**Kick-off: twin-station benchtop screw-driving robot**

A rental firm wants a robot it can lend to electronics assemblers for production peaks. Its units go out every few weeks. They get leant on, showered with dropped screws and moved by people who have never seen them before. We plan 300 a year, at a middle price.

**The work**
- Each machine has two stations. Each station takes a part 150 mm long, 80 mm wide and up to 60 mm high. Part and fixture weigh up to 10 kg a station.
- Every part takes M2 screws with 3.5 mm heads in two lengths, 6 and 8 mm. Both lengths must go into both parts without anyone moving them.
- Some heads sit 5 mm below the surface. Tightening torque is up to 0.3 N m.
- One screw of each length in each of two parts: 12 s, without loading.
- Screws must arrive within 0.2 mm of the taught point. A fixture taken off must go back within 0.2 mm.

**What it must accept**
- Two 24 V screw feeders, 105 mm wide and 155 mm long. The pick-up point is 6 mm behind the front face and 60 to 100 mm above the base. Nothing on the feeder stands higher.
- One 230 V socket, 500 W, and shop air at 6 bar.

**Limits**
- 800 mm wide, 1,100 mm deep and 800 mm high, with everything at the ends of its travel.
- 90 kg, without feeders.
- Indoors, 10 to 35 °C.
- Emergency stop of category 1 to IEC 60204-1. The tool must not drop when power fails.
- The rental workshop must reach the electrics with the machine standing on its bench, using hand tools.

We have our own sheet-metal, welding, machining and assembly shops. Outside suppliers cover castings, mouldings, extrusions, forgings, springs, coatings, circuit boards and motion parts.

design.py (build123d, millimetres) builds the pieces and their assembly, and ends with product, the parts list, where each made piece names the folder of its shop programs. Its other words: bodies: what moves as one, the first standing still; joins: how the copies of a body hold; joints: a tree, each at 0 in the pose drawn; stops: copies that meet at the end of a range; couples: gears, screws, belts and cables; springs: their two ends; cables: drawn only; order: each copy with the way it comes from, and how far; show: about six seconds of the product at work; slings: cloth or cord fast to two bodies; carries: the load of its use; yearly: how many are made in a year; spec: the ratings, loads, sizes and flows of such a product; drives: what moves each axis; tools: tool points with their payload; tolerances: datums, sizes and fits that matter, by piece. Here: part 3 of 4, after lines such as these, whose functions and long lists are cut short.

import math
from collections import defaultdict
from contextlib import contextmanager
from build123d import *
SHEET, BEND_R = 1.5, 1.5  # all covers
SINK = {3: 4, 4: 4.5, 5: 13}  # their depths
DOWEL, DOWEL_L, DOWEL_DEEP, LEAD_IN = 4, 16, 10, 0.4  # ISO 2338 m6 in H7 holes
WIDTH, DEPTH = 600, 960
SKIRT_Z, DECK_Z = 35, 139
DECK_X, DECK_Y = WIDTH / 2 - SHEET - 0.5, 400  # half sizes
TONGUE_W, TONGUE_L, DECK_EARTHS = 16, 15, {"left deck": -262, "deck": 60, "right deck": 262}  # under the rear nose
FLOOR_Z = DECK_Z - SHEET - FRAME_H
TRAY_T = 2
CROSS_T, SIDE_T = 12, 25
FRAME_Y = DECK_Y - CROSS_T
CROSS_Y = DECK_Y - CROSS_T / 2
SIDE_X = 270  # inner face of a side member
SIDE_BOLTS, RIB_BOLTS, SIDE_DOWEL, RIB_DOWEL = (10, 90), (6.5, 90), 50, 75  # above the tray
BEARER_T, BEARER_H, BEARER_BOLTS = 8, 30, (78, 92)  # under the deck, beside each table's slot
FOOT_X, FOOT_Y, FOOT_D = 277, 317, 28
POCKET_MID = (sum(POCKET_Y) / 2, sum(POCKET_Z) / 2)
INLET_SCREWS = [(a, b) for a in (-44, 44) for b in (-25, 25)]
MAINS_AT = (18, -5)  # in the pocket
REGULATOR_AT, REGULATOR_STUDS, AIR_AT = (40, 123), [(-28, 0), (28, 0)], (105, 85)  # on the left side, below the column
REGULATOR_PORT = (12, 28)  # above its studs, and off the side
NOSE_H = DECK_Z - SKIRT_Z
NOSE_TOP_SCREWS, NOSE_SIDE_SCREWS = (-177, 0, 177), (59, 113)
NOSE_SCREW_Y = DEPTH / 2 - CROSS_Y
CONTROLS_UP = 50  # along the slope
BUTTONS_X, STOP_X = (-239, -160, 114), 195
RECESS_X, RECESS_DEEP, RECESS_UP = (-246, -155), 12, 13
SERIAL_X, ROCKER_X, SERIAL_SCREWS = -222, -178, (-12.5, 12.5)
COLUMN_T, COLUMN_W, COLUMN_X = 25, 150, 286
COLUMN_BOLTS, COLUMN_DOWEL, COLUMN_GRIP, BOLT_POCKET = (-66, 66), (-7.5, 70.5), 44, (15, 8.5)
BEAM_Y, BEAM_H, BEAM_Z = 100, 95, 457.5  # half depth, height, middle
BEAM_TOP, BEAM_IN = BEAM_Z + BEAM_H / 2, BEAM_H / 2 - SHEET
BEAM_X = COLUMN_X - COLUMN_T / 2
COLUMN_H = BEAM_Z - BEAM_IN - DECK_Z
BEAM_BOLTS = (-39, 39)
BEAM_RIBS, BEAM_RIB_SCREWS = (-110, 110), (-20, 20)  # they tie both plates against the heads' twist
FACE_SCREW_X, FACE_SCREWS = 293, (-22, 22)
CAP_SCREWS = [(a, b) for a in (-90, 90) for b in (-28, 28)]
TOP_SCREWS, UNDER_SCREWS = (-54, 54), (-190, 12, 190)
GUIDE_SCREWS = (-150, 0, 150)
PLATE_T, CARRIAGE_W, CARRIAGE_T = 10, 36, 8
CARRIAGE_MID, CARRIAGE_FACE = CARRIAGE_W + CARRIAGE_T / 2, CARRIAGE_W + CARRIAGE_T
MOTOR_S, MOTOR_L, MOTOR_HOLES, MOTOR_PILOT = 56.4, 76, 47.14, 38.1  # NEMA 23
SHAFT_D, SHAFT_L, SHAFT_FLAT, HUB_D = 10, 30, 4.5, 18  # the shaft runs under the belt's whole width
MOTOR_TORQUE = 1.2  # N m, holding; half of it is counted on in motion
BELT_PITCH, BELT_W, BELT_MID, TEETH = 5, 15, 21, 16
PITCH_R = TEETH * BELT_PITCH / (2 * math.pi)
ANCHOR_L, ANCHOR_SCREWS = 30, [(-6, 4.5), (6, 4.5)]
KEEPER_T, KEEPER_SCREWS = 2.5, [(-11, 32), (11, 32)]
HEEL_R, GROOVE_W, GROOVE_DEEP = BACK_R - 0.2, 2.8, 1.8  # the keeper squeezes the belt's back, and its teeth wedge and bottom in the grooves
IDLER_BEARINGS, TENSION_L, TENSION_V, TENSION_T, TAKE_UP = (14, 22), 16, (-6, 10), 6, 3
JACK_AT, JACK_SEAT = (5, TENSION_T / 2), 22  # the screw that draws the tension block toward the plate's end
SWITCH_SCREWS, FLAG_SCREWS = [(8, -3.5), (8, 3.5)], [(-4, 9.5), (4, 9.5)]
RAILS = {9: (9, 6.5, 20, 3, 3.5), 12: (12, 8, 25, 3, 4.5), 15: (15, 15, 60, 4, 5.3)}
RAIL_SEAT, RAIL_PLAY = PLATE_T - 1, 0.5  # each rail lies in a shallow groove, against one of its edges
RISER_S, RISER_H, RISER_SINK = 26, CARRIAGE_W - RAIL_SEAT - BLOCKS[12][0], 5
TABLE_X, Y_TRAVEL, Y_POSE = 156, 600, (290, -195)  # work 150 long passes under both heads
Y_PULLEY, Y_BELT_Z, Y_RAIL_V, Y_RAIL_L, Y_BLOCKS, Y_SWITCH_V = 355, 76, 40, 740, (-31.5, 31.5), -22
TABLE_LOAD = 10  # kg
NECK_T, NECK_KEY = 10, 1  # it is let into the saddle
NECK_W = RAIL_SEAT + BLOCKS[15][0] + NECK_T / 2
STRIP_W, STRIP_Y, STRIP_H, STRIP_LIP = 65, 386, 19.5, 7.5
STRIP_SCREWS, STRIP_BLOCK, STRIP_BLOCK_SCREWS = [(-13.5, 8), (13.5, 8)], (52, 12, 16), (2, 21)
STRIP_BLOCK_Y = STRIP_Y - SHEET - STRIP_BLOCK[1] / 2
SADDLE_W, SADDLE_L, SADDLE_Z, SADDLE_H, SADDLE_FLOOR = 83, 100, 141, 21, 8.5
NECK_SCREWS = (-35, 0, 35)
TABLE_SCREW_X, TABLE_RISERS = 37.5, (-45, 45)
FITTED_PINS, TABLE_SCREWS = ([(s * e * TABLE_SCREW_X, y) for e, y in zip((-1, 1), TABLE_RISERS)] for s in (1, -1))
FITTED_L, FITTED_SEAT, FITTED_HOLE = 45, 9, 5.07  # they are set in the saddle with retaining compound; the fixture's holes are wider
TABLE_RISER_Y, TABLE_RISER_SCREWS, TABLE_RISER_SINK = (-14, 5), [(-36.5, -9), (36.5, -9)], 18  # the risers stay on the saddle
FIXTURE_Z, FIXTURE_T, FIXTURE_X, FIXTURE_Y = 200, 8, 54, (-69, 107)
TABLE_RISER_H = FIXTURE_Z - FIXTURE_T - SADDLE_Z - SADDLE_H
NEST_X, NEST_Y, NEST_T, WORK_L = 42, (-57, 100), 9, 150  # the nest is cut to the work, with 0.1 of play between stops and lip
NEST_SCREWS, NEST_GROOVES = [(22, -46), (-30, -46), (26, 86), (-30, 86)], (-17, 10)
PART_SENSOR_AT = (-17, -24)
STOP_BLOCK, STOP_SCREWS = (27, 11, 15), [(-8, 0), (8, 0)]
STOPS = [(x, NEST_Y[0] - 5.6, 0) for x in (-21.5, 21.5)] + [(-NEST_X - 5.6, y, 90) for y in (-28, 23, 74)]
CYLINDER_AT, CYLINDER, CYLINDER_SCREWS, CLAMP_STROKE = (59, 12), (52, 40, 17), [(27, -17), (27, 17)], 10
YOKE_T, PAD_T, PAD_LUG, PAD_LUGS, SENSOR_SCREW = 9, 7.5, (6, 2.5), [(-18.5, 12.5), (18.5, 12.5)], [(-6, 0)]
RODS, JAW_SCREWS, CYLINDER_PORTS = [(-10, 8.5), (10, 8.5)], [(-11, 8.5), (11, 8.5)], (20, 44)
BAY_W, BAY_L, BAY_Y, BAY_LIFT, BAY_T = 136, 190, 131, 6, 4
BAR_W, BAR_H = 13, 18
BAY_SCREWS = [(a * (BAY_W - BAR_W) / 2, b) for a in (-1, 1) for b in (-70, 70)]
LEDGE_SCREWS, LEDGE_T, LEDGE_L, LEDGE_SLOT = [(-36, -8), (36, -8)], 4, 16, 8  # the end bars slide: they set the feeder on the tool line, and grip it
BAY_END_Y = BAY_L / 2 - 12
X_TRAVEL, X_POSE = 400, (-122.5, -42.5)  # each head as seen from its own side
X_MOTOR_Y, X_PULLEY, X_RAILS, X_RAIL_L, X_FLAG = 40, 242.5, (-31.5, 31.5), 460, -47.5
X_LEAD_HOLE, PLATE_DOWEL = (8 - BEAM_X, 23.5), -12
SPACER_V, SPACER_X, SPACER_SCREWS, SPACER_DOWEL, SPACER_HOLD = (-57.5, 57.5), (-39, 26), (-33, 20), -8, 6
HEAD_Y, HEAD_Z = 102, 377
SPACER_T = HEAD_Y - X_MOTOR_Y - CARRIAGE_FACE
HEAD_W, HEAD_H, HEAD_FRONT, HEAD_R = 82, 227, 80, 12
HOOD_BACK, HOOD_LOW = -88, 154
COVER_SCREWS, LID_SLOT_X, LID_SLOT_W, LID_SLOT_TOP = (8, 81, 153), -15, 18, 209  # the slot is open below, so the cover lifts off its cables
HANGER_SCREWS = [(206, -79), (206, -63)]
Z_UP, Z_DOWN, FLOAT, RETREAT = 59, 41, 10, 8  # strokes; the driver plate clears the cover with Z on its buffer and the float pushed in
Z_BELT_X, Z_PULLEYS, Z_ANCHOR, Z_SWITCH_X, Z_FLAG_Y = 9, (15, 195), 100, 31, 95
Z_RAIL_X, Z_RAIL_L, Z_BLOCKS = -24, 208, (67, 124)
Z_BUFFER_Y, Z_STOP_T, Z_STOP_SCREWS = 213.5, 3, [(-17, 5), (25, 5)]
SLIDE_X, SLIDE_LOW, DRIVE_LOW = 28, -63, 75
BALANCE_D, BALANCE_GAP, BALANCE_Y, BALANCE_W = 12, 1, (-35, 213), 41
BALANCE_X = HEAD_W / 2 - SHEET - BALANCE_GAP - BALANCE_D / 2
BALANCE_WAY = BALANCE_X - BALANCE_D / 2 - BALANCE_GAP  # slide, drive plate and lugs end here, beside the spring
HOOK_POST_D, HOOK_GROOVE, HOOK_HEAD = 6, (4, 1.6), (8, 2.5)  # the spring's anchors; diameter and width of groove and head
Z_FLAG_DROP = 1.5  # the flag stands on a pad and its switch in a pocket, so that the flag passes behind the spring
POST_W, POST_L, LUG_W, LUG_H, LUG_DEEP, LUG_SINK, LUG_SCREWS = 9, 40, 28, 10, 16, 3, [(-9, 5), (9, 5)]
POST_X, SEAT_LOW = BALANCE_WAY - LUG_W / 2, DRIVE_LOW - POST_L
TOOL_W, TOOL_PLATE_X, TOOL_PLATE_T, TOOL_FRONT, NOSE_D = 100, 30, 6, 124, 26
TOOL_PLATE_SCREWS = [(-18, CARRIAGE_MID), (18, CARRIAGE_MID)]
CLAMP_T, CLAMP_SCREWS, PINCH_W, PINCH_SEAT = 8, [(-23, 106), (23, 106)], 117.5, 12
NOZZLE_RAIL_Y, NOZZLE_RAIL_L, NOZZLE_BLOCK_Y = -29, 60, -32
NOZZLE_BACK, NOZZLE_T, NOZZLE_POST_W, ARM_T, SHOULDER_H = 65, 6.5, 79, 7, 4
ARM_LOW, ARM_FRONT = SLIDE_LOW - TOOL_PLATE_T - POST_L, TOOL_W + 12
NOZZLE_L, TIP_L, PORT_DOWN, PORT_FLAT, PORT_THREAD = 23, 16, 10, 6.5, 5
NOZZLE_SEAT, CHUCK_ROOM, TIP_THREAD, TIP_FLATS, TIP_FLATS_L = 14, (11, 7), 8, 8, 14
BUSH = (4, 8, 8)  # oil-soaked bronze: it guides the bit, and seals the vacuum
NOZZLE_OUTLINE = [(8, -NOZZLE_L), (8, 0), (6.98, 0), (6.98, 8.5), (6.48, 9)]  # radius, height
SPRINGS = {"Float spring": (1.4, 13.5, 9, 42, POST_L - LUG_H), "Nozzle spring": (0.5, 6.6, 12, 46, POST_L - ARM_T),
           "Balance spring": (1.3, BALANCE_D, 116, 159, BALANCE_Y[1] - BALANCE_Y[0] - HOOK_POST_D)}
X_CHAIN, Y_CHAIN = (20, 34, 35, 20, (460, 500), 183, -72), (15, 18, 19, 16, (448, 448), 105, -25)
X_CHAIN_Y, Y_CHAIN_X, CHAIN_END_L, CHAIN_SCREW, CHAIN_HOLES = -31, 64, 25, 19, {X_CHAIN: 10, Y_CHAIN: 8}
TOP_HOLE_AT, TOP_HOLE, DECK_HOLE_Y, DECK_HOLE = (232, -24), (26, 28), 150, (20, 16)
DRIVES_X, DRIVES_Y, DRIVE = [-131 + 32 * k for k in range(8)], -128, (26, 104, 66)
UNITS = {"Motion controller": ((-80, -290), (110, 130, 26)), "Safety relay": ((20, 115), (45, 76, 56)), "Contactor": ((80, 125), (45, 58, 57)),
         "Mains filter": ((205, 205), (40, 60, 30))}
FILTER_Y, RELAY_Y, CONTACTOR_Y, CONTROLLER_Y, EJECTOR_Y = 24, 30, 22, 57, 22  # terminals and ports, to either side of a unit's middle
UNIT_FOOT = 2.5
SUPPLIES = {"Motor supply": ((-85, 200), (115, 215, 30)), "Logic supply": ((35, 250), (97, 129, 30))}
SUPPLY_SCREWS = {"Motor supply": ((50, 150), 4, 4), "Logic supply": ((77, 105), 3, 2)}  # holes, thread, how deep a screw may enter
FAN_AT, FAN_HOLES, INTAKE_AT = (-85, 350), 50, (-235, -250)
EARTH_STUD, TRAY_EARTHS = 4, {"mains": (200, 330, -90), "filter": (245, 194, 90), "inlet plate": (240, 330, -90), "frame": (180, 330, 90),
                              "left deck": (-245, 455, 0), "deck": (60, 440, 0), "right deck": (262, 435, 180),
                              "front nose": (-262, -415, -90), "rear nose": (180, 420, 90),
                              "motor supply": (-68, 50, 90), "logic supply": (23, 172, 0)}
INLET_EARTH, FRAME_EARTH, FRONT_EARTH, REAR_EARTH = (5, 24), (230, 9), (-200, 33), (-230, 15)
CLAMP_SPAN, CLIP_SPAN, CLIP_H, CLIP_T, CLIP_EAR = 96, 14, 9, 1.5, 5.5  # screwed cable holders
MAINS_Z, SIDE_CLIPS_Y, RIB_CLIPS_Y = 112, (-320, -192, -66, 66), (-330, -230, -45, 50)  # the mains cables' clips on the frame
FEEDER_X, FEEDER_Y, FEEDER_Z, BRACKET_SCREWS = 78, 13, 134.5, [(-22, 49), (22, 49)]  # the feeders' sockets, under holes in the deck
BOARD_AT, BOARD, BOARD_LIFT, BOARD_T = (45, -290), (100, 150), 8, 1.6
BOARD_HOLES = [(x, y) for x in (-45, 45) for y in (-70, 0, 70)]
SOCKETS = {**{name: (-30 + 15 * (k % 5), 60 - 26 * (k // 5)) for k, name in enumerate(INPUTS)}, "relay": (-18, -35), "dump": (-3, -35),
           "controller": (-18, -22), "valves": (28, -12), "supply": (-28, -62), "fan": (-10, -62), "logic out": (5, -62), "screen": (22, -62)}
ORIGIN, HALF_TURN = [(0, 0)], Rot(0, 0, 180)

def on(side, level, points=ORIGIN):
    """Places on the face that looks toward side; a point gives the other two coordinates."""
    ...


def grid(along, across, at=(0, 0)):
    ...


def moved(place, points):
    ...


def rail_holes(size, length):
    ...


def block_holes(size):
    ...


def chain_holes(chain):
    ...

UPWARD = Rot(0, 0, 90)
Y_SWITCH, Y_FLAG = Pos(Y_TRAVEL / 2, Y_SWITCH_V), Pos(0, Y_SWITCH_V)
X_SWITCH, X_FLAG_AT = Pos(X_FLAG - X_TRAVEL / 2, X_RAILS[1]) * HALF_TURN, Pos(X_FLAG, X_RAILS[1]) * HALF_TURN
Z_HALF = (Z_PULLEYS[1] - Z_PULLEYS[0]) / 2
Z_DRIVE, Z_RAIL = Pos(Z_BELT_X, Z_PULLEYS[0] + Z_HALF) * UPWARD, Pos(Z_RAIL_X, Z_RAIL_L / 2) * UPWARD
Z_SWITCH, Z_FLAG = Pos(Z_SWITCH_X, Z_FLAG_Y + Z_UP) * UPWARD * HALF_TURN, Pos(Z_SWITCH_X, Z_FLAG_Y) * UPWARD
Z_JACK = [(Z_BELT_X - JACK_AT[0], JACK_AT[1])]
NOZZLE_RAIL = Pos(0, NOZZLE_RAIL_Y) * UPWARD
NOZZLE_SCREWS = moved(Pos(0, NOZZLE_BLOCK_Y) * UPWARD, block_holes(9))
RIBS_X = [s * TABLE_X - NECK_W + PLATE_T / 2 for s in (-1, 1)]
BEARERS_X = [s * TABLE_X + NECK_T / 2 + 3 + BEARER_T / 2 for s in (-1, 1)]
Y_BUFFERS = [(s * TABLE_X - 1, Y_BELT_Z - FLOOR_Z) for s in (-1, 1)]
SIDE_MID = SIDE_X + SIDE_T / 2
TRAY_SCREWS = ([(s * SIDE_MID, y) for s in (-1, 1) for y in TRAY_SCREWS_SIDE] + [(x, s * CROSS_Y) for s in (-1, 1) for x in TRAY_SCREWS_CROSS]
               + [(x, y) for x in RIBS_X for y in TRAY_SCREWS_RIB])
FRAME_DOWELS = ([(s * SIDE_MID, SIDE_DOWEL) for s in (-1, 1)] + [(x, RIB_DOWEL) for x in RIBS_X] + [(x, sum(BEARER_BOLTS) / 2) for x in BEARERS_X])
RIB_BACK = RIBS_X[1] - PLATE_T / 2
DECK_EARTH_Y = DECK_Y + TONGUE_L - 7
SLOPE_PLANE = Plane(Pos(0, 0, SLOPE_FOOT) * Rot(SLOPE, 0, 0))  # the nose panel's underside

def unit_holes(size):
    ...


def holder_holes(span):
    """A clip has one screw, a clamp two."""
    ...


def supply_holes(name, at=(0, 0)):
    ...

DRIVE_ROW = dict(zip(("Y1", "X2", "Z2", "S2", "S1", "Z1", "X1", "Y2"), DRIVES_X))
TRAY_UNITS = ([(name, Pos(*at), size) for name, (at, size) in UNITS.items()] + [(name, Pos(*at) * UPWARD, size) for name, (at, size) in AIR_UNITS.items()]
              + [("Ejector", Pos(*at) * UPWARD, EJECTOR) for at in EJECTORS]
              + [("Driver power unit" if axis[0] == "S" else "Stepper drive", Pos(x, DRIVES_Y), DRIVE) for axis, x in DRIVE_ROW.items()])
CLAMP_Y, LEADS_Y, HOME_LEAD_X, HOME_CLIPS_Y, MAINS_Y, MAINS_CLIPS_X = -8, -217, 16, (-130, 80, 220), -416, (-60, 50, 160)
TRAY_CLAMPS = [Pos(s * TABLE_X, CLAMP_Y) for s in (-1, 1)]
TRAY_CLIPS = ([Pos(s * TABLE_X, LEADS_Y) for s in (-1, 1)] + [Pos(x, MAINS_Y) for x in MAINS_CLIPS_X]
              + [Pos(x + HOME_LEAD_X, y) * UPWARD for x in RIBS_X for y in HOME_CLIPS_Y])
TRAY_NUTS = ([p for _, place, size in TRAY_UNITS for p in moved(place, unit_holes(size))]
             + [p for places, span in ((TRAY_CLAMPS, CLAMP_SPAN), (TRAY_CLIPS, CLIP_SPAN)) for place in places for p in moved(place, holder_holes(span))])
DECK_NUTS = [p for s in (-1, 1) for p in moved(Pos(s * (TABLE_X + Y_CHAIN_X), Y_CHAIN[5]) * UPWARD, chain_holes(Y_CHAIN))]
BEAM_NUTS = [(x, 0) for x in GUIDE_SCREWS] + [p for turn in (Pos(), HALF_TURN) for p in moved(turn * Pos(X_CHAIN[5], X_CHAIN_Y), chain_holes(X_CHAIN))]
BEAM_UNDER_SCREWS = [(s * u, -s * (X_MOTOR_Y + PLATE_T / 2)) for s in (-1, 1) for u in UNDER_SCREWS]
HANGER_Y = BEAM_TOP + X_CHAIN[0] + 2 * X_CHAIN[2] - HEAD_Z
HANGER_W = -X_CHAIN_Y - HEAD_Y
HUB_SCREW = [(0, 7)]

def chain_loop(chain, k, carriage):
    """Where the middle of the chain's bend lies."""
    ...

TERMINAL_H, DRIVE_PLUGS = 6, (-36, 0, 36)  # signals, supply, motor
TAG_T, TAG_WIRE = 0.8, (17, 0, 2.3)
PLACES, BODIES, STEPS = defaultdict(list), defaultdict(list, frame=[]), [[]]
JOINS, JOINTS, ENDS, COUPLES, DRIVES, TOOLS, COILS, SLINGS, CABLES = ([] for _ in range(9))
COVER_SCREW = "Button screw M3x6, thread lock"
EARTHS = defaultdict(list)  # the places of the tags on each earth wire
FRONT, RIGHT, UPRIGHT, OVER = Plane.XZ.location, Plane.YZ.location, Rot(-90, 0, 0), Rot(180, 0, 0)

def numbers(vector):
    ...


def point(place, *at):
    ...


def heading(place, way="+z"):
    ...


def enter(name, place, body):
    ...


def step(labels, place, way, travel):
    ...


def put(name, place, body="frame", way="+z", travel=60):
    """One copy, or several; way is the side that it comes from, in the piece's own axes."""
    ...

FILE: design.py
def put_unit(place, parts, way="+z", travel=60):
    """The parts of one bought unit, each with its body."""
    labels = [enter(name, place, body) for name, body in parts.items()]
    step(labels, place, way, travel)
    return labels


def lay(name, place, body, how):
    STEPS[-1].append({"put": [enter(name, place, body)], "in_place": how})
    return BODIES[body][-1]


def screws(kind, frame, side, level, points=ORIGIN, body="frame"):
    return put(kind, [frame * p for p in on(side, level, points)], body, travel=int(kind.split(",")[0].split("x")[-1]) + 12)


def press_in(name, places, sheet, body="frame", way="+z", travel=20):
    """Dowels, bushes, or self-clinching nuts, studs and standoffs."""
    put(name, places, body, way, travel)
    JOINS.extend([label, sheet, "press"] for label in BODIES[body][-len(places):])


def fit_holders(name, span, places):
    put(name, places, travel=20)
    put(COVER_SCREW, [place * Pos(*p, CLIP_T) for place in places for p in holder_holes(span)], travel=18)


def fit_dowels(places, seat):
    """Each is pressed half way into a face."""
    for place in places:
        press_in("Dowel", [place * Pos(0, 0, -DOWEL_L / 2)], seat)


def earth_stud(place, sheet, thickness=SHEET):
    press_in("Earth stud", [place * Pos(0, 0, -thickness)], sheet, way="-z")
    return place


def fit_earth(wire, place):
    """A tag under a toothed nut, on the bare spot round a stud."""
    put("Earth tag", place, travel=12)
    put("Earth nut", place * Pos(0, 0, TAG_T), travel=12)
    EARTHS[wire].append(place)


@contextmanager
def group(name, place=Pos(), way="+z", travel=80):
    """What is built on the bench, and goes in as one."""
    STEPS.append([])
    yield
    steps = STEPS.pop()
    STEPS[-1].append({"group": name, "steps": steps})
    step([f"@{name}"], place, way, travel)


def joint(name, kind, parent, child, place, way="+z", **more):
    JOINTS.append({"name": name, "type": kind, "on": parent, "moves": child, "at": point(place), "axis": heading(place, way), **more})


def coil(name, place, lower, upper):
    label = put(name, place, lower, "-y")
    COILS.append({"copy": label, "from": [lower, point(place)], "to": [upper, point(place, 0, 0, SPRINGS[name][4])]})


def fit_rail(name, place, size, length, body, blocks):
    put(name, place, body)
    screws("Cap screw M4x16, thread lock" if size == 15 else "Cap screw M3x10, thread lock", place, "+z", RAILS[size][1] - RAILS[size][4], rail_holes(size, length), body)
    for along, carried in blocks:
        put(f"Rail block {size}", place * Pos(along, 0), carried, "+x", length)


def fit_belt_drive(axis, drive, half, anchor_at, switch, body, carriage, limits, speed):
    """Motor, pulley, idler, belt with its anchor, and home switch of one axis."""
    motor, idler, anchor = drive * Pos(half, 0), drive * Pos(-half, 0), drive * Pos(anchor_at, 0)
    rotor, wheel = f"{axis} motor", f"{axis} idler"
    with group(rotor, motor, "-z"):
        by = put_unit(motor, {"Stepper motor": body, "Motor shaft": rotor})
        pulley = put("Pulley", motor, rotor)
        for side, level in (("+x", SHAFT_FLAT + 4), ("+y", SHAFT_D / 2 + 4)):  # the first bears on the shaft's flat
            screws("Set screw M4x4, thread lock", motor, side, level, HUB_SCREW, rotor)
    screws("Cap screw M4x12, thread lock", motor, "-z", -5, grid(MOTOR_HOLES, MOTOR_HOLES), body)
    put("Tension block", idler, body, "-z")
    put("Idler collar", idler * Pos(0, 0, PLATE_T), body)
    with group(wheel, idler):
        follower = put("Idler", idler, wheel)
        put_unit(idler * Pos(0, 0, IDLER_BEARINGS[0]), {"Bearing inner ring": body, "Bearing outer ring": wheel}, "-z")
        put("Idler spacer", idler * Pos(0, 0, IDLER_BEARINGS[0] + 5), body)
        put_unit(idler * Pos(0, 0, IDLER_BEARINGS[1]), {"Bearing inner ring": body, "Bearing outer ring": wheel})
    JOINS.extend([ring, follower, "press"] for ring in BODIES[wheel][1:])
    screws("Shoulder screw 5x20, thread lock", idler, "+z", IDLER_BEARINGS[1] + 5, body=body)
    belt = lay(f"{axis[0]} belt", drive, body, "wound")  # an endless belt, laid on before the idler is drawn out and clamped
    if axis[0] != "Z":
        screws("Cap screw M3x20, thread lock", idler, "-x", -JACK_SEAT, [JACK_AT], body)
    grip = put("Belt anchor", anchor, carriage)
    put("Belt keeper", anchor * Pos(0, HEEL_R), carriage, "+y", 10)
    screws("Button screw M3x8, thread lock", anchor, "+y", HEEL_R + KEEPER_T, KEEPER_SCREWS, carriage)
    put("Home switch", switch * Pos(0, 0, PLATE_T), body)
    screws("Button screw M3x8", switch, "+z", PLATE_T + 3, SWITCH_SCREWS, body)
    joint(axis, "slide", body, carriage, anchor * Pos(0, 0, BELT_MID), "+x", range=limits)
    joint(rotor, "hinge", body, rotor, motor)
    joint(wheel, "hinge", body, wheel, idler * Pos(0, 0, BELT_MID))
    COUPLES.append({"follows": rotor, "drive": axis, "between": [grip, pulley], "belt": belt})
    COUPLES.append({"follows": wheel, "drive": rotor, "between": [follower, pulley], "belt": belt})
    peak = round(MOTOR_TORQUE * 1000 / PITCH_R)
    DRIVES.append({"joint": axis, "by": by, "rated": peak / 2, "peak": peak, "speed": speed})


def fit_flag(place, body):
    put("Home flag", place, body, "-z")
    screws(COVER_SCREW, place, "-z", -SHEET, FLAG_SCREWS, body)


def fit_chain_end(axis, chain, place, body):
    label = put(f"{axis} chain end", place, body)
    screws(COVER_SCREW, place, "+z", 3, chain_holes(chain), body)
    return label


def fit_chain(axis, chain, place, moving_end, body):
    fixed_end = fit_chain_end(axis, chain, place * Pos(chain[5], 0), "frame")
    links = put(f"{axis} drag chain {body[-1]}", place, way="-x", travel=700)
    JOINS.extend([links, end, "snap"] for end in (fixed_end, moving_end))
    SLINGS.append([links, "frame", body])  # its pinned links roll at a fixed radius, and don't sag


SIDES = {1: -1, 2: 1}  # tables: left and right
FACES = {1: Pos(), 2: HALF_TURN}  # heads: front and rear
Y_DRIVES = {k: Pos(s * TABLE_X - NECK_W, 0, Y_BELT_Z) * RIGHT for k, s in SIDES.items()}
X_DRIVES = {k: turn * Pos(0, -X_MOTOR_Y, BEAM_Z) * FRONT for k, turn in FACES.items()}
HEADS = {k: turn * Pos(X_POSE[k - 1], -HEAD_Y, HEAD_Z) * FRONT for k, turn in FACES.items()}
FLOOR, DECK, INLET = Pos(0, 0, FLOOR_Z), Pos(0, 0, DECK_Z), Pos(SIDE_X, *POCKET_MID) * RIGHT
NOSE = Pos(0, -DEPTH / 2, SKIRT_Z)
CONTROLS = NOSE * SLOPE_PLANE.location * Pos(0, CONTROLS_UP, SHEET)
RECESS = NOSE * Pos(0, RECESS_DEEP, RECESS_UP) * FRONT
REGULATOR = Pos(-DECK_X - REGULATOR_PORT[1], REGULATOR_AT[0], REGULATOR_AT[1] + REGULATOR_PORT[0])


def end_dowels(x):
    """At both ends of the frame's member that lies there."""
    return [p for side, s in (("+y", 1), ("-y", -1)) for at, z in FRAME_DOWELS if at == x for p in on(side, s * FRAME_Y, [(x, FLOOR_Z + z)])]


def fit_y_drive(k):
    drive, body, pose = Y_DRIVES[k], f"table {k}", Y_POSE[k - 1]
    table, face = drive * Pos(pose, 0), NECK_W + NECK_T / 2
    with group(f"Y{k} drive", way="-y"):
        fit_dowels(end_dowels(RIBS_X[k - 1]), put("Y rib", drive))
        if k == 2:
            fit_holders("Cable clip", CLIP_SPAN, [Pos(RIB_BACK, y, MAINS_Z) * HALF_TURN * RIGHT for y in RIB_CLIPS_Y])
            with group("feeder sockets", way="-x"):
                put("Socket bracket", Pos(RIB_BACK, 0, FEEDER_Z))
                put("Feeder socket", [Pos(FEEDER_X, s * FEEDER_Y, FEEDER_Z) for s in (-1, 1)])
                put("Socket nut", [Pos(FEEDER_X, s * FEEDER_Y, FEEDER_Z - SHEET) * OVER for s in (-1, 1)])
            screws(COVER_SCREW, drive, "-z", -SHEET, BRACKET_SCREWS)
        fit_belt_drive(f"Y{k}", drive, Y_PULLEY, pose, drive * Y_SWITCH, "frame", body, [-Y_TRAVEL / 2 - pose, Y_TRAVEL / 2 - pose], 800)
        fit_rail("Y rail", drive * Pos(0, Y_RAIL_V, RAIL_SEAT), 15, Y_RAIL_L, "frame", [(pose + u, body) for u in Y_BLOCKS])
        with group(f"Y{k} carriage", table):
            put("Y carriage", table, body)
            fit_flag(table * Y_FLAG * Pos(0, 0, CARRIAGE_W), body)
        screws("Cap screw M4x10, thread lock", table, "+z", face - SINK[4], [p for u in Y_BLOCKS for p in moved(Pos(u, Y_RAIL_V), block_holes(15))], body)
        screws("Cap screw M4x20, thread lock", table, "+z", face, ANCHOR_SCREWS, body)


def fit_cross_member(s):
    place, inward, outward = Pos(0, s * CROSS_Y, FLOOR_Z), "-y" if s > 0 else "+y", "+y" if s > 0 else "-y"
    with group(f"cross member {len(PLACES['Cross member']) + 1}", way=outward):
        put("Cross member", place)
        put("Large buffer", [place * p for p in on(inward, -s * CROSS_T / 2, Y_BUFFERS)])
        if s > 0:
            EARTHS["frame"].append(place * FRONT * Pos(*FRAME_EARTH, CROSS_T / 2) * HALF_TURN)
            put("Earth tag", EARTHS["frame"][0])
            put("Toothed washer", EARTHS["frame"][0] * Pos(0, 0, TAG_T))
            screws("Cap screw M4x10, thread lock", EARTHS["frame"][0], "+z", TAG_T + 0.5)


def fit_frame():
    """Each member goes on a dowel in the rear cross member and is screwed there. The joint faces are bare, so the frame is one earthed whole."""
    def bolt(s, kind, xs, heights):
        screws(kind, FLOOR, "+y" if s > 0 else "-y", s * DECK_Y, [(x, z) for x in xs for z in heights])

    ribs, bearers = ("Cap screw M5x20", RIBS_X, RIB_BOLTS), ("Cap screw M4x20, thread lock", BEARERS_X, BEARER_BOLTS)
    sides = ("Cap screw M6x25", (-SIDE_MID, SIDE_MID), SIDE_BOLTS)
    fit_cross_member(1)
    for k in SIDES:
        fit_y_drive(k)
    bolt(1, *ribs)
    for k, x in enumerate(BEARERS_X, 1):
        with group(f"bearer {k}", way="-y"):
            fit_dowels(end_dowels(x), put("Deck bearer", FLOOR * Pos(x, 0)))
        bolt(1, bearers[0], [x], BEARER_BOLTS)
    with group("left side", way="-y"):
        member = put("Side member", HALF_TURN * Pos(SIDE_X, 0, FLOOR_Z))
        fit_dowels([*end_dowels(-SIDE_MID), HALF_TURN * Pos(COLUMN_X, 0, DECK_Z - SHEET) * Pos(*COLUMN_DOWEL)], member)
    STEPS[-1][-1] = {"put": ["@left side"], "path": [[0, -9, 0], [-60, 0, 0]]}  # round the Y motor
    with group("right side", way="-y"):
        member = put("Side member", Pos(SIDE_X, 0, FLOOR_Z))
        fit_dowels([*end_dowels(SIDE_MID), Pos(COLUMN_X, 0, DECK_Z - SHEET) * Pos(*COLUMN_DOWEL)], member)
        fit_holders("Cable clip", CLIP_SPAN, [Pos(SIDE_X, y, MAINS_Z) * HALF_TURN * RIGHT for y in SIDE_CLIPS_Y])
        with group("inlets", way="-x"):
            plate = put("Inlet plate", INLET)
            fit_earth("inlet plate", earth_stud(INLET * Pos(*INLET_EARTH, -SHEET) * OVER, plate))
            JOINS.append([put("Mains inlet", INLET * Pos(*MAINS_AT)), plate, "snap"])
        screws(COVER_SCREW, INLET, "-z", -SHEET, INLET_SCREWS)
    bolt(1, *sides)
    fit_cross_member(-1)
    for members in (ribs, bearers, sides):
        bolt(-1, *members)

def fit_deck_earth(wire, sheet):
    turn = HALF_TURN if wire == "right deck" else Pos()
    fit_earth(wire, earth_stud(DECK * Pos(DECK_EARTHS[wire], DECK_EARTH_Y, -SHEET) * turn * OVER, sheet))


def fit_deck_side(s):
    name, turn = ("Right deck", Pos()) if s > 0 else ("Left deck", HALF_TURN)
    with group(name.lower(), travel=150):
        deck = put(name, DECK)
        press_in("Clinch nut M3", on("-z", DECK_Z - SHEET, [p for p in DECK_NUTS if s * p[0] > 0]), deck)
        fit_deck_earth(name.lower(), deck)
        put("Deck grommet", DECK * Pos(s * (TABLE_X + Y_CHAIN_X), DECK_HOLE_Y))
        for place in [DECK * turn * Pos(TABLE_X, e * STRIP_BLOCK_Y) for e in (-1, 1)]:
            put("Strip block", place)
            screws("Button screw M4x8", place, "-z", -SHEET, [(x, 0) for x in STRIP_BLOCK_SCREWS])
        if s < 0:
            studs = moved(Pos(*REGULATOR_AT), REGULATOR_STUDS)
            put("Deck grommet", Pos(-DECK_X, *AIR_AT) * HALF_TURN * RIGHT)
            press_in("Regulator stud", on("-x", SHEET - DECK_X, studs), deck, way="-z")
            put("Air regulator", REGULATOR, way="-x")
            put("Regulator nut", on("-x", -DECK_X - SHEET, studs), travel=8)
    put("Column", turn * Pos(COLUMN_X, 0, DECK_Z))
    screws("Cap screw M8x110", FLOOR, "-z", BOLT_POCKET[1], [(s * COLUMN_X, y) for y in COLUMN_BOLTS])


def fit_deck():
    """It slides in under saddles and strips once the machine is wired; the noses' middle screws hold it."""
    with group("deck", way="+y", travel=2 * DECK_Y + 80):
        fit_deck_earth("deck", put("Deck", DECK))
        for turn in FACES.values():
            bay = turn * Pos(0, -BAY_Y, DECK_Z)
            top = bay * Pos(0, 0, BAY_LIFT + BAY_T)
            put("Bay spacer", [bay * Pos(*p) for p in BAY_SCREWS])
            put("Bay plate", bay * Pos(0, 0, BAY_LIFT))
            put("Bay side", [top * Pos(s * (BAY_W - BAR_W) / 2, 0) for s in (-1, 1)])
            screws("Cap screw M4x20, thread lock", bay, "-z", -SHEET, BAY_SCREWS)
            for name, end in (("Bay outer end", Pos()), ("Bay inner end", HALF_TURN)):
                put(name, top * end * Pos(0, -BAY_END_Y))
                screws("Button screw M4x8", top * end * Pos(0, -BAY_END_Y), "+z", LEDGE_T, LEDGE_SCREWS)


def fit_tray():
    """The tray stays on: the electrics are wired and serviced from above, and the valves under the rear nose."""
    fan, board = FLOOR * Pos(*FAN_AT), FLOOR * Pos(*BOARD_AT)
    with group("tray", way="-z", travel=130):
        tray = put("Tray", FLOOR * Pos(0, 0, -TRAY_T))
        press_in("Clinch nut M3", on("-z", FLOOR_Z - TRAY_T, TRAY_NUTS), tray)
        press_in("Clinch nut M4", on("-z", FLOOR_Z - TRAY_T, grid(FAN_HOLES, FAN_HOLES, FAN_AT)), tray)
        press_in("Standoff", [board * Pos(*p, -TRAY_T) for p in BOARD_HOLES], tray, way="-z")
        for wire, (x, y, angle) in TRAY_EARTHS.items():
            fit_earth(wire, earth_stud(FLOOR * Pos(x, y) * Rot(0, 0, angle), tray, TRAY_T))
        fit_holders("Cable clamp", CLAMP_SPAN, [FLOOR * place for place in TRAY_CLAMPS])
        fit_holders("Cable clip", CLIP_SPAN, [FLOOR * place for place in TRAY_CLIPS])
        for name, place, size in TRAY_UNITS:
            put(name, FLOOR * place)
            screws(COVER_SCREW, FLOOR * place, "+z", UNIT_FOOT, unit_holes(size))
        at, size = UNITS["Mains filter"]
        put("Filter terminal", [FLOOR * Pos(*at) * Pos(0, y, size[2]) for y in (-FILTER_Y, FILTER_Y)])
        for name, (at, size) in SUPPLIES.items():
            put(name, FLOOR * Pos(*at))
            _, m, deep = SUPPLY_SCREWS[name]
            screws(f"Button screw M{m}x{TRAY_T + deep}, thread lock", FLOOR, "-z", -TRAY_T, supply_holes(name, at))
        put_unit(fan, {"Fan frame": "frame", "Fan rotor": "fan"})
        screws("Cap screw M4x30, thread lock", fan, "+z", 25, grid(FAN_HOLES, FAN_HOLES))
        put("IO board", board * Pos(0, 0, BOARD_LIFT))
        screws(COVER_SCREW, board, "+z", BOARD_LIFT + BOARD_T, BOARD_HOLES)
    joint("fan", "hinge", "frame", "fan", fan * Pos(0, 0, 12))
    screws("Button screw M4x10", FLOOR, "-z", -TRAY_T, TRAY_SCREWS)
    put("Foot", [Pos(*at) for at in grid(2 * FOOT_X, 2 * FOOT_Y)], way="-z")


def fit_x_drive(k):
    drive, body, pose = X_DRIVES[k], f"carriage {k}", X_POSE[k - 1]
    carriage, rib_screws = drive * Pos(pose, 0), [(u, v) for u in BEAM_RIBS for v in BEAM_RIB_SCREWS]
    with group(f"X{k} drive", drive, travel=150):
        ends = [drive * p for side, s in (("+x", 1), ("-x", -1)) for p in on(side, s * BEAM_X, [(PLATE_DOWEL, PLATE_T / 2)])]
        fit_dowels(ends, put("Beam plate", drive))
        if k == 1:
            put("Beam rib", [Pos(x, 0, BEAM_Z) for x in BEAM_RIBS], way="+y")
            screws("Cap screw M4x12, thread lock", drive, "+z", PLATE_T - SINK[4], rib_screws)
        fit_belt_drive(f"X{k}", drive, X_PULLEY, pose, drive * X_SWITCH, "frame", body, [-X_TRAVEL / 2 - pose, X_TRAVEL / 2 - pose], 800)
        for v in X_RAILS:
            fit_rail("X rail", drive * Pos(0, v, RAIL_SEAT), 12, X_RAIL_L, "frame", [(pose, body)])
        put("Block riser", [carriage * Pos(0, v, CARRIAGE_W - RISER_H) for v in X_RAILS], body)
        with group(f"X{k} carriage", drive):
            put("X carriage", carriage * Pos(0, 0, CARRIAGE_W), body)
            fit_flag(carriage * X_FLAG_AT * Pos(0, 0, CARRIAGE_W), body)
        screws("Cap screw M3x20, thread lock", carriage, "+z", CARRIAGE_FACE - RISER_SINK, [p for v in X_RAILS for p in moved(Pos(0, v), block_holes(12))], body)
        screws("Cap screw M4x16, thread lock", carriage, "+z", CARRIAGE_FACE, ANCHOR_SCREWS, body)
    if k == 2:
        screws("Cap screw M4x12, thread lock", drive, "+z", PLATE_T - SINK[4], rib_screws)


def fit_beam():
    """It is built on the bench, and lowered on to a dowel in each column."""
    for k, turn in FACES.items():
        fit_dowels([turn * Pos(COLUMN_X, 0, DECK_Z + COLUMN_H) * Pos(*COLUMN_DOWEL)], f"Column-{3 - k}")
    with group("beam", travel=150):
        for k in FACES:
            fit_x_drive(k)
        for k, turn in FACES.items():
            end = turn * Pos(BEAM_X, 0, BEAM_Z)
            with group(f"beam end {k}", end, "+x"):
                put("Beam end", end)
                put("Buffer", [end * p for p in on("-x", 0, [(s * (X_MOTOR_Y + CARRIAGE_MID), 0) for s in (-1, 1)])])
            screws("Cap screw M5x20", end, "+x", COLUMN_T - SINK[5], [(s * (X_MOTOR_Y + PLATE_T / 2), z) for s in (-1, 1) for z in BEAM_BOLTS])
    for turn in FACES.values():
        end = turn * Pos(BEAM_X + COLUMN_T, 0, BEAM_Z) * RIGHT
        put("Cap screw M8x60", [turn * Pos(COLUMN_X, y, DECK_Z + COLUMN_H + COLUMN_GRIP) for y in COLUMN_BOLTS], travel=130)
        put("Beam cap", end)
        screws(COVER_SCREW, end, "+z", SHEET, CAP_SCREWS)
        put("Beam face", turn * Pos(0, -BEAM_Y, BEAM_Z), way="-y")
        screws(COVER_SCREW, turn, "-y", -BEAM_Y, [(s * FACE_SCREW_X, BEAM_Z + z) for s in (-1, 1) for z in FACE_SCREWS])
    put("Beam bottom", Pos(0, 0, BEAM_TOP - BEAM_H), way="-z")
    screws(COVER_SCREW, Pos(), "-z", BEAM_TOP - BEAM_H, BEAM_UNDER_SCREWS)
    with group("beam top"):
        top = put("Beam top", Pos(0, 0, BEAM_TOP))
        press_in("Clinch nut M3", on("-z", BEAM_TOP - SHEET, BEAM_NUTS), top)
    put("Beam grommet", [turn * Pos(*TOP_HOLE_AT, BEAM_TOP) for turn in FACES.values()])
    screws(COVER_SCREW, Pos(), "+z", BEAM_TOP, [(s * COLUMN_X, y) for s in (-1, 1) for y in TOP_SCREWS])


def fit_table(k):
    s, body, jaw, hand = SIDES[k], f"table {k}", f"clamp {k}", "Left" if k == 1 else "Right"
    saddle, fixture = Pos(s * TABLE_X, Y_POSE[k - 1], SADDLE_Z), Pos(s * TABLE_X, Y_POSE[k - 1], FIXTURE_Z)

    def handed(x, y, angle=0):
        return fixture * Pos(s * x, y) * Rot(0, 0, angle if s > 0 else 180 - angle)

    with group(f"saddle {k}", saddle):
        pins = [saddle * Pos(x, y, SADDLE_H - FITTED_SEAT) for x, y in FITTED_PINS]
        press_in("Fixture pin", pins, put("Saddle", saddle, body), body)
    screws("Cap screw M4x12, thread lock", saddle, "+z", SADDLE_FLOOR - SINK[4], [(0, y) for y in NECK_SCREWS], body)
    with group(f"strip {k}"):
        strip = put("Cover strip", DECK * Pos(s * TABLE_X, 0))
        JOINS.append([put("Strip stiffener", DECK * Pos(s * TABLE_X, 0, STRIP_H - SHEET), way="-z"), strip, "glue"])  # epoxy, on bare faces
    for side, e in (("+y", 1), ("-y", -1)):
        screws("Button screw M4x8", DECK * Pos(s * TABLE_X, 0), side, e * STRIP_Y, STRIP_SCREWS)
    risers = [saddle * turn * Pos(0, TABLE_RISERS[1], SADDLE_H) for turn in FACES.values()]
    put("Table riser", risers, body)
    put("Cap screw M3x20, thread lock", [riser * Pos(x, y, TABLE_RISER_H - TABLE_RISER_SINK) for riser in risers for x, y in TABLE_RISER_SCREWS],
        body, travel=50)
    cylinder, sensor = handed(*CYLINDER_AT), handed(*PART_SENSOR_AT)
    with group(f"fixture {k}"):
        put(f"{hand} fixture plate", fixture, body)
        moving_end = fit_chain_end("Y", Y_CHAIN, fixture * Pos(s * Y_CHAIN_X, Y_CHAIN[6], -FIXTURE_T) * UPWARD * OVER, body)
        for stop in STOPS:
            put("Nest stop", handed(*stop), body)
            screws("Cap screw M3x16", handed(*stop), "-z", -FIXTURE_T, STOP_SCREWS, body)
        put("Part sensor", sensor, body)
        screws("Button screw M3x8", sensor, "+z", 3, SENSOR_SCREW, body)
        with group(f"clamp {k}"):
            by = put_unit(cylinder, {"Cylinder body": body, "Cylinder rods": jaw})
            put("Clamp pad", cylinder, jaw, "-x")
            screws("Cap screw M3x10, thread lock", cylinder, "-x", SINK[3] - YOKE_T - PAD_T, JAW_SCREWS, jaw)
            ports = [(x, CYLINDER[2] / 2) for x in CYLINDER_PORTS]
            put("Air fitting", [cylinder * p for p in on("+y" if s > 0 else "-y", s * CYLINDER[1] / 2, ports)], body)
            screws("Set screw M5x5, thread sealant", cylinder, "-y" if s > 0 else "+y", -s * CYLINDER[1] / 2, ports, body)
        screws("Cap screw M3x20, thread lock", cylinder, "+z", CYLINDER[2] - SINK[3], CYLINDER_SCREWS, body)
    screws("Cap screw M4x40", fixture, "+z", -SINK[4], TABLE_SCREWS, body)
    nest = put(f"{hand} nest", fixture, body)
    screws("Cap screw M3x10, thread lock", fixture, "+z", NEST_T - SINK[3], [(s * x, y) for x, y in NEST_SCREWS], body)
    fit_chain("Y", Y_CHAIN, DECK * Pos(s * (TABLE_X + Y_CHAIN_X), 0) * UPWARD, moving_end, body)
    joint(jaw, "slide", body, jaw, cylinder * Pos(0, 0, CYLINDER[2] / 2), "-x", range=[0, CLAMP_STROKE])
    DRIVES.append({"joint": jaw, "by": by, "rated": 70, "peak": 78, "speed": 100})
    TOOLS.append({"on": nest, "at": point(fixture, 0, 0, NEST_T), "payload_kg": TABLE_LOAD})


def fit_tool(k):
    """The screwdriver's holder and its nozzle, on the floating slide."""
    head, tool, nozzle = HEADS[k], f"tool {k}", f"nozzle {k}"
    shelf, seat = head * Pos(0, SLIDE_LOW), head * Pos(POST_X, SEAT_LOW, CARRIAGE_FACE)
    nose = head * Pos(0, ARM_LOW, TOOL_W) * UPRIGHT
    with group(f"tool slide {k}", head):
        put("Tool slide", head * Pos(0, 0, CARRIAGE_W), tool)
        put("Short spring anchor", head * on("+x", BALANCE_WAY, [(BALANCE_Y[0], BALANCE_W)])[0], tool)
        fit_rail("Nozzle rail", head * NOZZLE_RAIL * Pos(0, 0, CARRIAGE_FACE), 9, NOZZLE_RAIL_L, tool, [(NOZZLE_BLOCK_Y - NOZZLE_RAIL_Y, nozzle)])
        put("Post seat", seat, tool)
        screws("Cap screw M3x20, thread lock", seat, "+z", LUG_DEEP - LUG_SINK, LUG_SCREWS, tool)
        put("Driver plate", shelf, tool, "-y")
        screws("Cap screw M4x12, thread lock", shelf, "-y", -TOOL_PLATE_T, TOOL_PLATE_SCREWS, tool)
        put("Nozzle spacer", head * Pos(0, NOZZLE_BLOCK_Y, NOZZLE_BACK) * UPWARD, nozzle)
        put("Nozzle bracket", head, nozzle, "-y")
        screws("Cap screw M3x20, thread lock", head, "+z", NOZZLE_BACK + NOZZLE_T, NOZZLE_SCREWS, nozzle)
        coil("Nozzle spring", head * Pos(0, ARM_LOW + ARM_T, NOZZLE_POST_W) * UPRIGHT, nozzle, tool)
        nozzle_post = screws("Shoulder screw 5x40, thread lock", head, "-y", ARM_LOW, [(0, NOZZLE_POST_W)], tool)
        with group(f"nozzle body {k}", nose, "-z"):
            bush = nose * Pos(0, 0, NOZZLE_OUTLINE[-1][1] - CHUCK_ROOM[1] - BUSH[2])
            press_in("Bit bush", [bush], put("Nozzle body", nose, nozzle), nozzle)
        screws("Set screw M3x5, thread lock", head, "+z", ARM_FRONT, [(0, ARM_LOW + ARM_T / 2)], nozzle)
        tip = put("Nozzle tip", nose * Pos(0, 0, -NOZZLE_L), nozzle, "-z")
        put("Air fitting", nose * on("-x", -PORT_FLAT, [(0, -PORT_DOWN)])[0], nozzle)
        put("Driver clamp", shelf, tool)
    screws("Cap screw M3x20, thread lock", head, "+z", CARRIAGE_FACE - RISER_SINK, moved(Pos(Z_RAIL_X, Z_BLOCKS[0]), block_holes(12)), tool)
    coil("Float spring", seat * Pos(0, LUG_H, POST_W) * UPRIGHT, tool, f"slide {k}")
    float_post = screws("Shoulder screw 5x40, thread lock", seat, "+y", LUG_H + POST_L, [(0, POST_W)], tool)
    joint(f"float {k}", "slide", f"slide {k}", tool, head * Pos(Z_RAIL_X, Z_BLOCKS[0], 16), "+y", range=[0, FLOAT])
    joint(nozzle, "slide", tool, nozzle, head * Pos(0, NOZZLE_BLOCK_Y, 50), "+y", range=[0, RETREAT])
    for name, at, *pair in ((f"float {k}", 0, float_post, f"Post guide-{k}"), (f"float {k}", FLOAT, f"Tool slide-{k}", f"Z drive plate-{k}"),
                            (nozzle, 0, f"Nozzle bracket-{k}", nozzle_post), (nozzle, RETREAT, f"Nozzle bracket-{k}", f"Driver plate-{k}")):
        ENDS.append({"joint": name, "at": at, "between": pair})
    TOOLS.append({"on": tip, "at": point(nose, 0, 0, -NOZZLE_L - TIP_L), "payload_kg": 0.005})


def fit_screwdriver(k):
    head, tool, spindle = HEADS[k], f"tool {k}", f"spindle {k}"
    shelf, driver = head * Pos(0, SLIDE_LOW), head * Pos(0, SLIDE_LOW + CLAMP_T, TOOL_W) * UPRIGHT
    with group(f"screwdriver {k}", travel=120):
        parts = put_unit(driver, {"Screwdriver": tool, "Driver chuck": spindle, "Driver nose": tool, "Driver switch": tool, "Driver plug": tool,
                                  "Driver boot": tool})
        JOINS.append([put("Bit", driver, spindle, "-z"), parts[1], "snap"])  # a ball under the chuck's sprung sleeve holds it
    JOINS.append([f"Driver clamp-{k}", parts[2], "clamp"])
    put("Cap screw M3x20, nylon patch", shelf * on("+x", PINCH_SEAT, [(CLAMP_T / 2, PINCH_W)])[0], tool)  # no liquid lock beside ABS
    screws("Cap screw M4x14, thread lock", shelf, "+y", CLAMP_T, CLAMP_SCREWS, tool)
    joint(spindle, "hinge", tool, spindle, driver * Pos(0, 0, -20), "-z")
    # The torque is the clutch's highest setting and the speed the unloaded one: it doesn't give both at once
    DRIVES.append({"joint": spindle, "by": parts[:2], "rated": 0.55, "peak": 0.55, "speed": 6000})


def fit_head(k):
    head, body, slide = HEADS[k], f"carriage {k}", f"slide {k}"
    guide, lowered = head * Pos(POST_X, DRIVE_LOW, CARRIAGE_FACE), head * Pos(0, 0, -Z_FLAG_DROP)
    carriage = X_DRIVES[k] * Pos(X_POSE[k - 1], 0)
    for n, spacer in enumerate([carriage * Pos(0, v, CARRIAGE_FACE) for v in SPACER_V], 2 * k - 1):
        with group(f"head spacer {n}", spacer):
            press_in("Long dowel", [spacer * Pos(SPACER_DOWEL, 0, -6)], put("Head spacer", spacer, body), body, travel=40)
        screws("Cap screw M4x20, thread lock", spacer, "+z", SPACER_T - SINK[4], [(SPACER_HOLD, 0)], body)
    with group(f"head {k}", head, travel=150):
        put("Z back plate", head, body)
        fit_belt_drive(f"Z{k}", head * Z_DRIVE, Z_HALF, Z_ANCHOR - Z_PULLEYS[0] - Z_HALF, lowered * Z_SWITCH, body, slide, [-Z_DOWN, Z_UP], 400)
        fit_rail("Z rail", head * Z_RAIL * Pos(0, 0, RAIL_SEAT), 12, Z_RAIL_L, body,
                 [(y - Z_RAIL_L / 2, b) for y, b in zip(Z_BLOCKS, (f"tool {k}", slide))])
        put("Small buffer", head * Pos(Z_RAIL_X, Z_BUFFER_Y, RAIL_SEAT), body)
        put("Z stop", head, body, "-y")
        screws("Button screw M3x8, thread lock", head, "-y", -Z_STOP_T, Z_STOP_SCREWS, body)
        screws("Cap screw M3x16", head, "-y", -Z_STOP_T, Z_JACK, body)
        put("Long spring anchor", head * Pos(BALANCE_X, BALANCE_Y[1], PLATE_T), body)
        for y, carried in zip(Z_BLOCKS, (f"tool {k}", slide)):
            put("Block riser", head * Pos(Z_RAIL_X, y, CARRIAGE_W - RISER_H), carried)
        with group(f"drive plate {k}", head):
            put("Z drive plate", head * Pos(0, 0, CARRIAGE_W), slide)
            fit_flag(lowered * Z_FLAG * Pos(0, 0, CARRIAGE_W), slide)
            put("Post guide", guide, slide)
            screws("Cap screw M3x20, thread lock", guide, "+z", LUG_DEEP - LUG_SINK, LUG_SCREWS, slide)
        screws("Cap screw M3x20, thread lock", head, "+z", CARRIAGE_FACE - RISER_SINK, moved(Pos(Z_RAIL_X, Z_BLOCKS[1]), block_holes(12)), slide)
        screws("Cap screw M4x16, thread lock", head, "+z", CARRIAGE_FACE, moved(Pos(Z_BELT_X, Z_ANCHOR) * UPWARD, ANCHOR_SCREWS), slide)
        fit_tool(k)
        coil("Balance spring", head * Pos(BALANCE_X, BALANCE_Y[0] + HOOK_POST_D / 2, BALANCE_W) * UPRIGHT, f"tool {k}", body)
    put("Cap screw M5x35, thread lock", [carriage * p for p in on("-z", CARRIAGE_W, [(u, v) for u in SPACER_SCREWS for v in SPACER_V])], body, travel=400)
    with group(f"head cover {k}", travel=260):
        cover = put("Head cover", head, body)
        press_in("Clinch nut M3", [head * p for p in on("+x", SHEET - HEAD_W / 2, HANGER_SCREWS)], cover, body)
        JOINS.append([put("Head lid", head, body, "+y"), cover, "weld"])
        JOINS.append([put("Head grommet", head, body, "-y"), f"Head lid-{k}", "glue"])
        with group(f"hanger {k}", head, "-x"):
            hanger, holes = put("Chain hanger", head, body), moved(Pos(X_CHAIN[6], HANGER_W), chain_holes(X_CHAIN))
            press_in("Clinch nut M3", [head * p for p in on("+y", HANGER_Y + SHEET, holes)], hanger, body)
        screws(COVER_SCREW, head, "-x", -HEAD_W / 2 - SHEET, HANGER_SCREWS, body)
        moving_end = fit_chain_end("X", X_CHAIN, head * Pos(X_CHAIN[6], HANGER_Y, HANGER_W) * FRONT, body)
    for side, s in (("+x", 1), ("-x", -1)):
        screws(COVER_SCREW, head, side, s * HEAD_W / 2, [(y, PLATE_T / 2) for y in COVER_SCREWS], body)
    fit_screwdriver(k)
    return moving_end


def fit_controls(recess_copy):
    put_unit(CONTROLS, {"Touch screen": "frame", "Screen glass": "frame"})
    for turn in FACES.values():
        put("Screen clip", CONTROLS * turn, way="-z")
    for name, x in zip(("reset", "start 1", "start 2"), BUTTONS_X):
        put_unit(CONTROLS * Pos(x, 0), {"Button body": "frame", "Button cap": name})
        put("Button nut", CONTROLS * Pos(x, 0, -SHEET) * OVER, travel=35)
        joint(name, "slide", "frame", name, CONTROLS * Pos(x, 0), "-z", range=[0, 2.5])
    stop = CONTROLS * Pos(STOP_X, 0)
    put("Stop collar", stop)
    put_unit(stop, {"Stop button body": "frame", "Stop button head": "stop button"})
    put("Stop button nut", stop * Pos(0, 0, -SHEET) * OVER, travel=35)
    put("Stop contacts", stop, way="-z", travel=20)
    joint("stop button", "slide", "frame", "stop button", stop, "-z", range=[0, 5])
    JOINS.append([put_unit(RECESS * Pos(ROCKER_X, 0), {"Mains switch": "frame", "Rocker": "rocker"})[0], recess_copy, "snap"])
    joint("rocker", "hinge", "frame", "rocker", RECESS * Pos(ROCKER_X, 0, 1), "+y", range=[0, 20])
    put("Serial socket", RECESS * Pos(SERIAL_X, 0))
    screws(COVER_SCREW, RECESS, "+z", 1, [(SERIAL_X + x, 0) for x in SERIAL_SCREWS])
    put("Nut M3", [RECESS * Pos(SERIAL_X + x, 0, -SHEET) * UPWARD * OVER for x in SERIAL_SCREWS], travel=20)


def fit_nose(k, panel_name, skirts, wire, earth):
    nose = FACES[k] * NOSE
    with group(f"nose {k}", nose, "-y", 120):
        top = put(panel_name, nose)
        bands = [put(name, nose, way="-z") for name in skirts[:-1]]
        with group(f"earthed band {k}", nose, "-z"):
            bands.append(put(skirts[-1], nose))
            earth_stud(nose * earth, bands[-1])
        JOINS.extend([band, top, "weld"] for band in bands[:2])
        if k == 1:
            JOINS.extend([bands[2], band, "weld"] for band in bands[:2])
            fit_controls(bands[2])
        fit_earth(wire, nose * earth)
    screws("Button screw M4x10", nose, "+z", NOSE_H + SHEET, [(x, NOSE_SCREW_Y) for x in NOSE_TOP_SCREWS])
    for side, s in (("+x", 1), ("-x", -1)):
        screws("Button screw M4x10", nose, side, s * WIDTH / 2, [(NOSE_SCREW_Y, z - SKIRT_Z) for z in NOSE_SIDE_SCREWS])


def fit_machine():
    fit_frame()
    fit_tray()
    for s in SIDES.values():
        fit_deck_side(s)
    fit_beam()
    for k in SIDES:
        fit_table(k)
    moving_ends = {k: fit_head(k) for k in FACES}
    put("Chain guide", Pos(0, 0, BEAM_TOP))
    screws(COVER_SCREW, Pos(), "+z", BEAM_TOP + SHEET, [(x, 0) for x in GUIDE_SCREWS])
    for k, moving_end in moving_ends.items():
        fit_chain("X", X_CHAIN, FACES[k] * Pos(0, X_CHAIN_Y, BEAM_TOP), moving_end, f"carriage {k}")
    fit_deck()
    fit_nose(1, "Front panel", ["Left skirt", "Right skirt", "Switch recess"], "front nose",
             FRONT * Pos(*FRONT_EARTH, -RECESS_DEEP - SHEET) * HALF_TURN * OVER)
    fit_nose(2, "Rear panel", ["Rear skirt"], "rear nose", FRONT * Pos(*REAR_EARTH, -SHEET) * OVER)


# ---------------------------------------------------------------- cables and hoses
MOTOR_D, ENCODER_D, SENSOR_D, LEAD_D, HOSE_D, CORE_D = 5, 4, 3, 6, 4, 2.5
UNDER_Z, OVER_Z, BOARD_Z, RISER_X = 43, 129, 76, 285.5  # beneath the Y carriages, above the drives, above the board, in the columns
HOSE_Z, VACUUM_X, FEED_X = 111, 236, -255  # the hoses run forward in the side bays, above the left Y motor
GAPS_X = [(a + b) / 2 for a, b in zip(DRIVES_X, DRIVES_X[1:])]  # between the drives
HEAD_LANES = {"lead": -32.2, "hose": -27.1, "switch": -23.5, "encoder": -19.9, "motor": -15.3}  # side by side in column and chain
CHAIN_SHIFT = X_CHAIN_Y - TOP_HOLE_AT[1]
HOOD_LEADS_W = HOOD_BACK - 6  # the Z leads lie close on the hood's back, so those of the two heads pass each other 11 apart
PORT_Y = ARM_LOW - PORT_DOWN
# The free loops beside each head: corners with their radii
LEAD_ARCHES = {1: [(-98, 152, 12, 50), (-92, 225, 104, 70), (-56, 265, 128, 20), (-4, 241, 126, 20)],
               2: [(-140, 164, 5, 50), (-128, 228, 78, 60), (-62, 249, 124, 20), (-4, 233, 122, 20)]}
HOSE_LOOPS = {1: [(-124, 144, 6, 50), (-94, 60, 84, 150), (-76, PORT_Y, TOOL_W, 50)],
              2: [(-80, 155, 12, 50), (-150, 95, 92, 40), (-63, 0, TOOL_W, 100), (-38, PORT_Y, TOOL_W, 20)]}
BLUE, EARTH, SHEATH, RED = "#2a6fd0 plastic", "green plastic", "grey plastic", "red plastic"


def cable(d, *corners, finish="black rubber"):
    """A corner is (x, y, z) on the frame or (body, x, y, z); a further number is its bend radius."""
    corners = [c if isinstance(c[0], str) else ("frame", *c) for c in corners]
    points = [Vector(c[1:4]) for c in corners]
    runs = [b - a for a, b in zip(points, points[1:])]
    reach = [0, *((c[4] if len(c) > 4 else 3.6 * d) * math.tan(math.radians(a.get_angle(b)) / 2) for c, a, b in zip(corners[1:], runs, runs[1:])), 0]
    room = [min(1, run.length / (a + b + 1e-9)) for run, a, b in zip(runs, reach, reach[1:])]
    stations = [(corners[0][0], points[0], runs[0])]
    for n in range(1, len(runs)):
        t = reach[n] * min(room[n - 1:n + 1])
        stations += [(corners[n][0], points[n] + run.normalized() * s, run) for run, s in ((runs[n - 1], -t), (runs[n], t))]
    stations.append((corners[-1][0], points[-1], runs[-1]))
    kept = [a for a, b in zip(stations, stations[1:]) if (a[1] - b[1]).length > 1] + stations[-1:]
    CABLES.append({"d": d, "finish": finish, "through": [[body, numbers(p), numbers(run.normalized())] for body, p, run in kept]})


def riding(body, place, *corners):
    return [(body, *point(place, *c[:3]), *c[3:]) for c in corners]


def terminal(name, x, y, up, copy=0):
    """From a terminal or port on top of a unit straight up."""
    place, size = [unit[1:] for unit in TRAY_UNITS if unit[0] == name][copy]
    return [(*moved(place, [(x, y)])[0], z) for z in (FLOOR_Z + size[2] + TERMINAL_H, up)]


def drive_plug(axis, y, up=OVER_Z):
    return [(DRIVE_ROW[axis], DRIVES_Y + y, FLOOR_Z + DRIVE[2] + TERMINAL_H), (DRIVE_ROW[axis], DRIVES_Y + y, up)]


def supply_terminal(name, x, up):
    (x0, y0), size = SUPPLIES[name]
    return [(x0 + x, y0 + 8.5 - size[1] / 2, z) for z in (FLOOR_Z + 20, up)]


def socket(name, up=BOARD_Z):
    return [(BOARD_AT[0] + SOCKETS[name][0], BOARD_AT[1] + SOCKETS[name][1], z) for z in (FLOOR_Z + BOARD_LIFT + BOARD_T, up)]


def through_gap(n, z, as_far_as):
    return [(GAPS_X[n], y, z) for y in (DRIVES_Y - DRIVE[1] / 2 - 20, as_far_as)]


def to_rear_nose(name, z):
    return [*socket(name, z), *through_gap(3, z, DECK_Y + 5)]


def from_board(name, s, lane):
    """From a socket under a Y drive into the bay on that side."""
    y, z, down = LEADS_Y + 3.3 * (1.5 - lane), BOARD_Z + 3.2 * lane, BOARD_AT[0] + s * (BOARD[0] / 2 + 6)
    return [*socket(name, z), (down, y, z), (down, y, UNDER_Z), (s * (TABLE_X + Y_CHAIN_X + 4 * (lane - 1)), y, UNDER_Z)]


def from_drive(axis, plug, k, y):
    """Under the Y drive, and through the side member's window to the column's foot."""
    across = y if k == 1 else -y
    return [*drive_plug(axis, plug), (DRIVE_ROW[axis], across, OVER_Z), (DRIVE_ROW[axis], across, UNDER_Z),
            *riding("frame", FACES[k], (220, y, UNDER_Z), (255, y, 68), (RISER_X, y, 68))]


def bay_to_column(route, k, y, z):
    x, across = route[-1][0], y if k == 1 else -y
    return [*route, (x, -160, UNDER_Z), (x, -90, z), (x, across, z), *riding("frame", FACES[k], (RISER_X, y, z))]


def through_chain(chain, k, place, carriage, body, lane):
    high, _, r, _, _, fixed, moving = chain
    turn = chain_loop(chain, k, carriage) - r
    return (riding("frame", place, (fixed, lane, high / 2), (turn, lane, high / 2, r))
            + riding(body, place, (turn, lane, high / 2 + 2 * r, r), (carriage + moving - 12, lane, high / 2 + 2 * r)))


def to_head(k, kind):
    """Up the column, over the X motor, out of the beam and through the drag chain."""
    y, turn, level = HEAD_LANES[kind], FACES[k], BEAM_TOP + X_CHAIN[0] / 2
    return (riding("frame", turn, (RISER_X, y, 494), (243, y, 494), (221, y, level), (196, y + CHAIN_SHIFT, level))
            + through_chain(X_CHAIN, k, turn * Pos(0, X_CHAIN_Y, BEAM_TOP), X_POSE[k - 1], f"carriage {k}", y - TOP_HOLE_AT[1]))
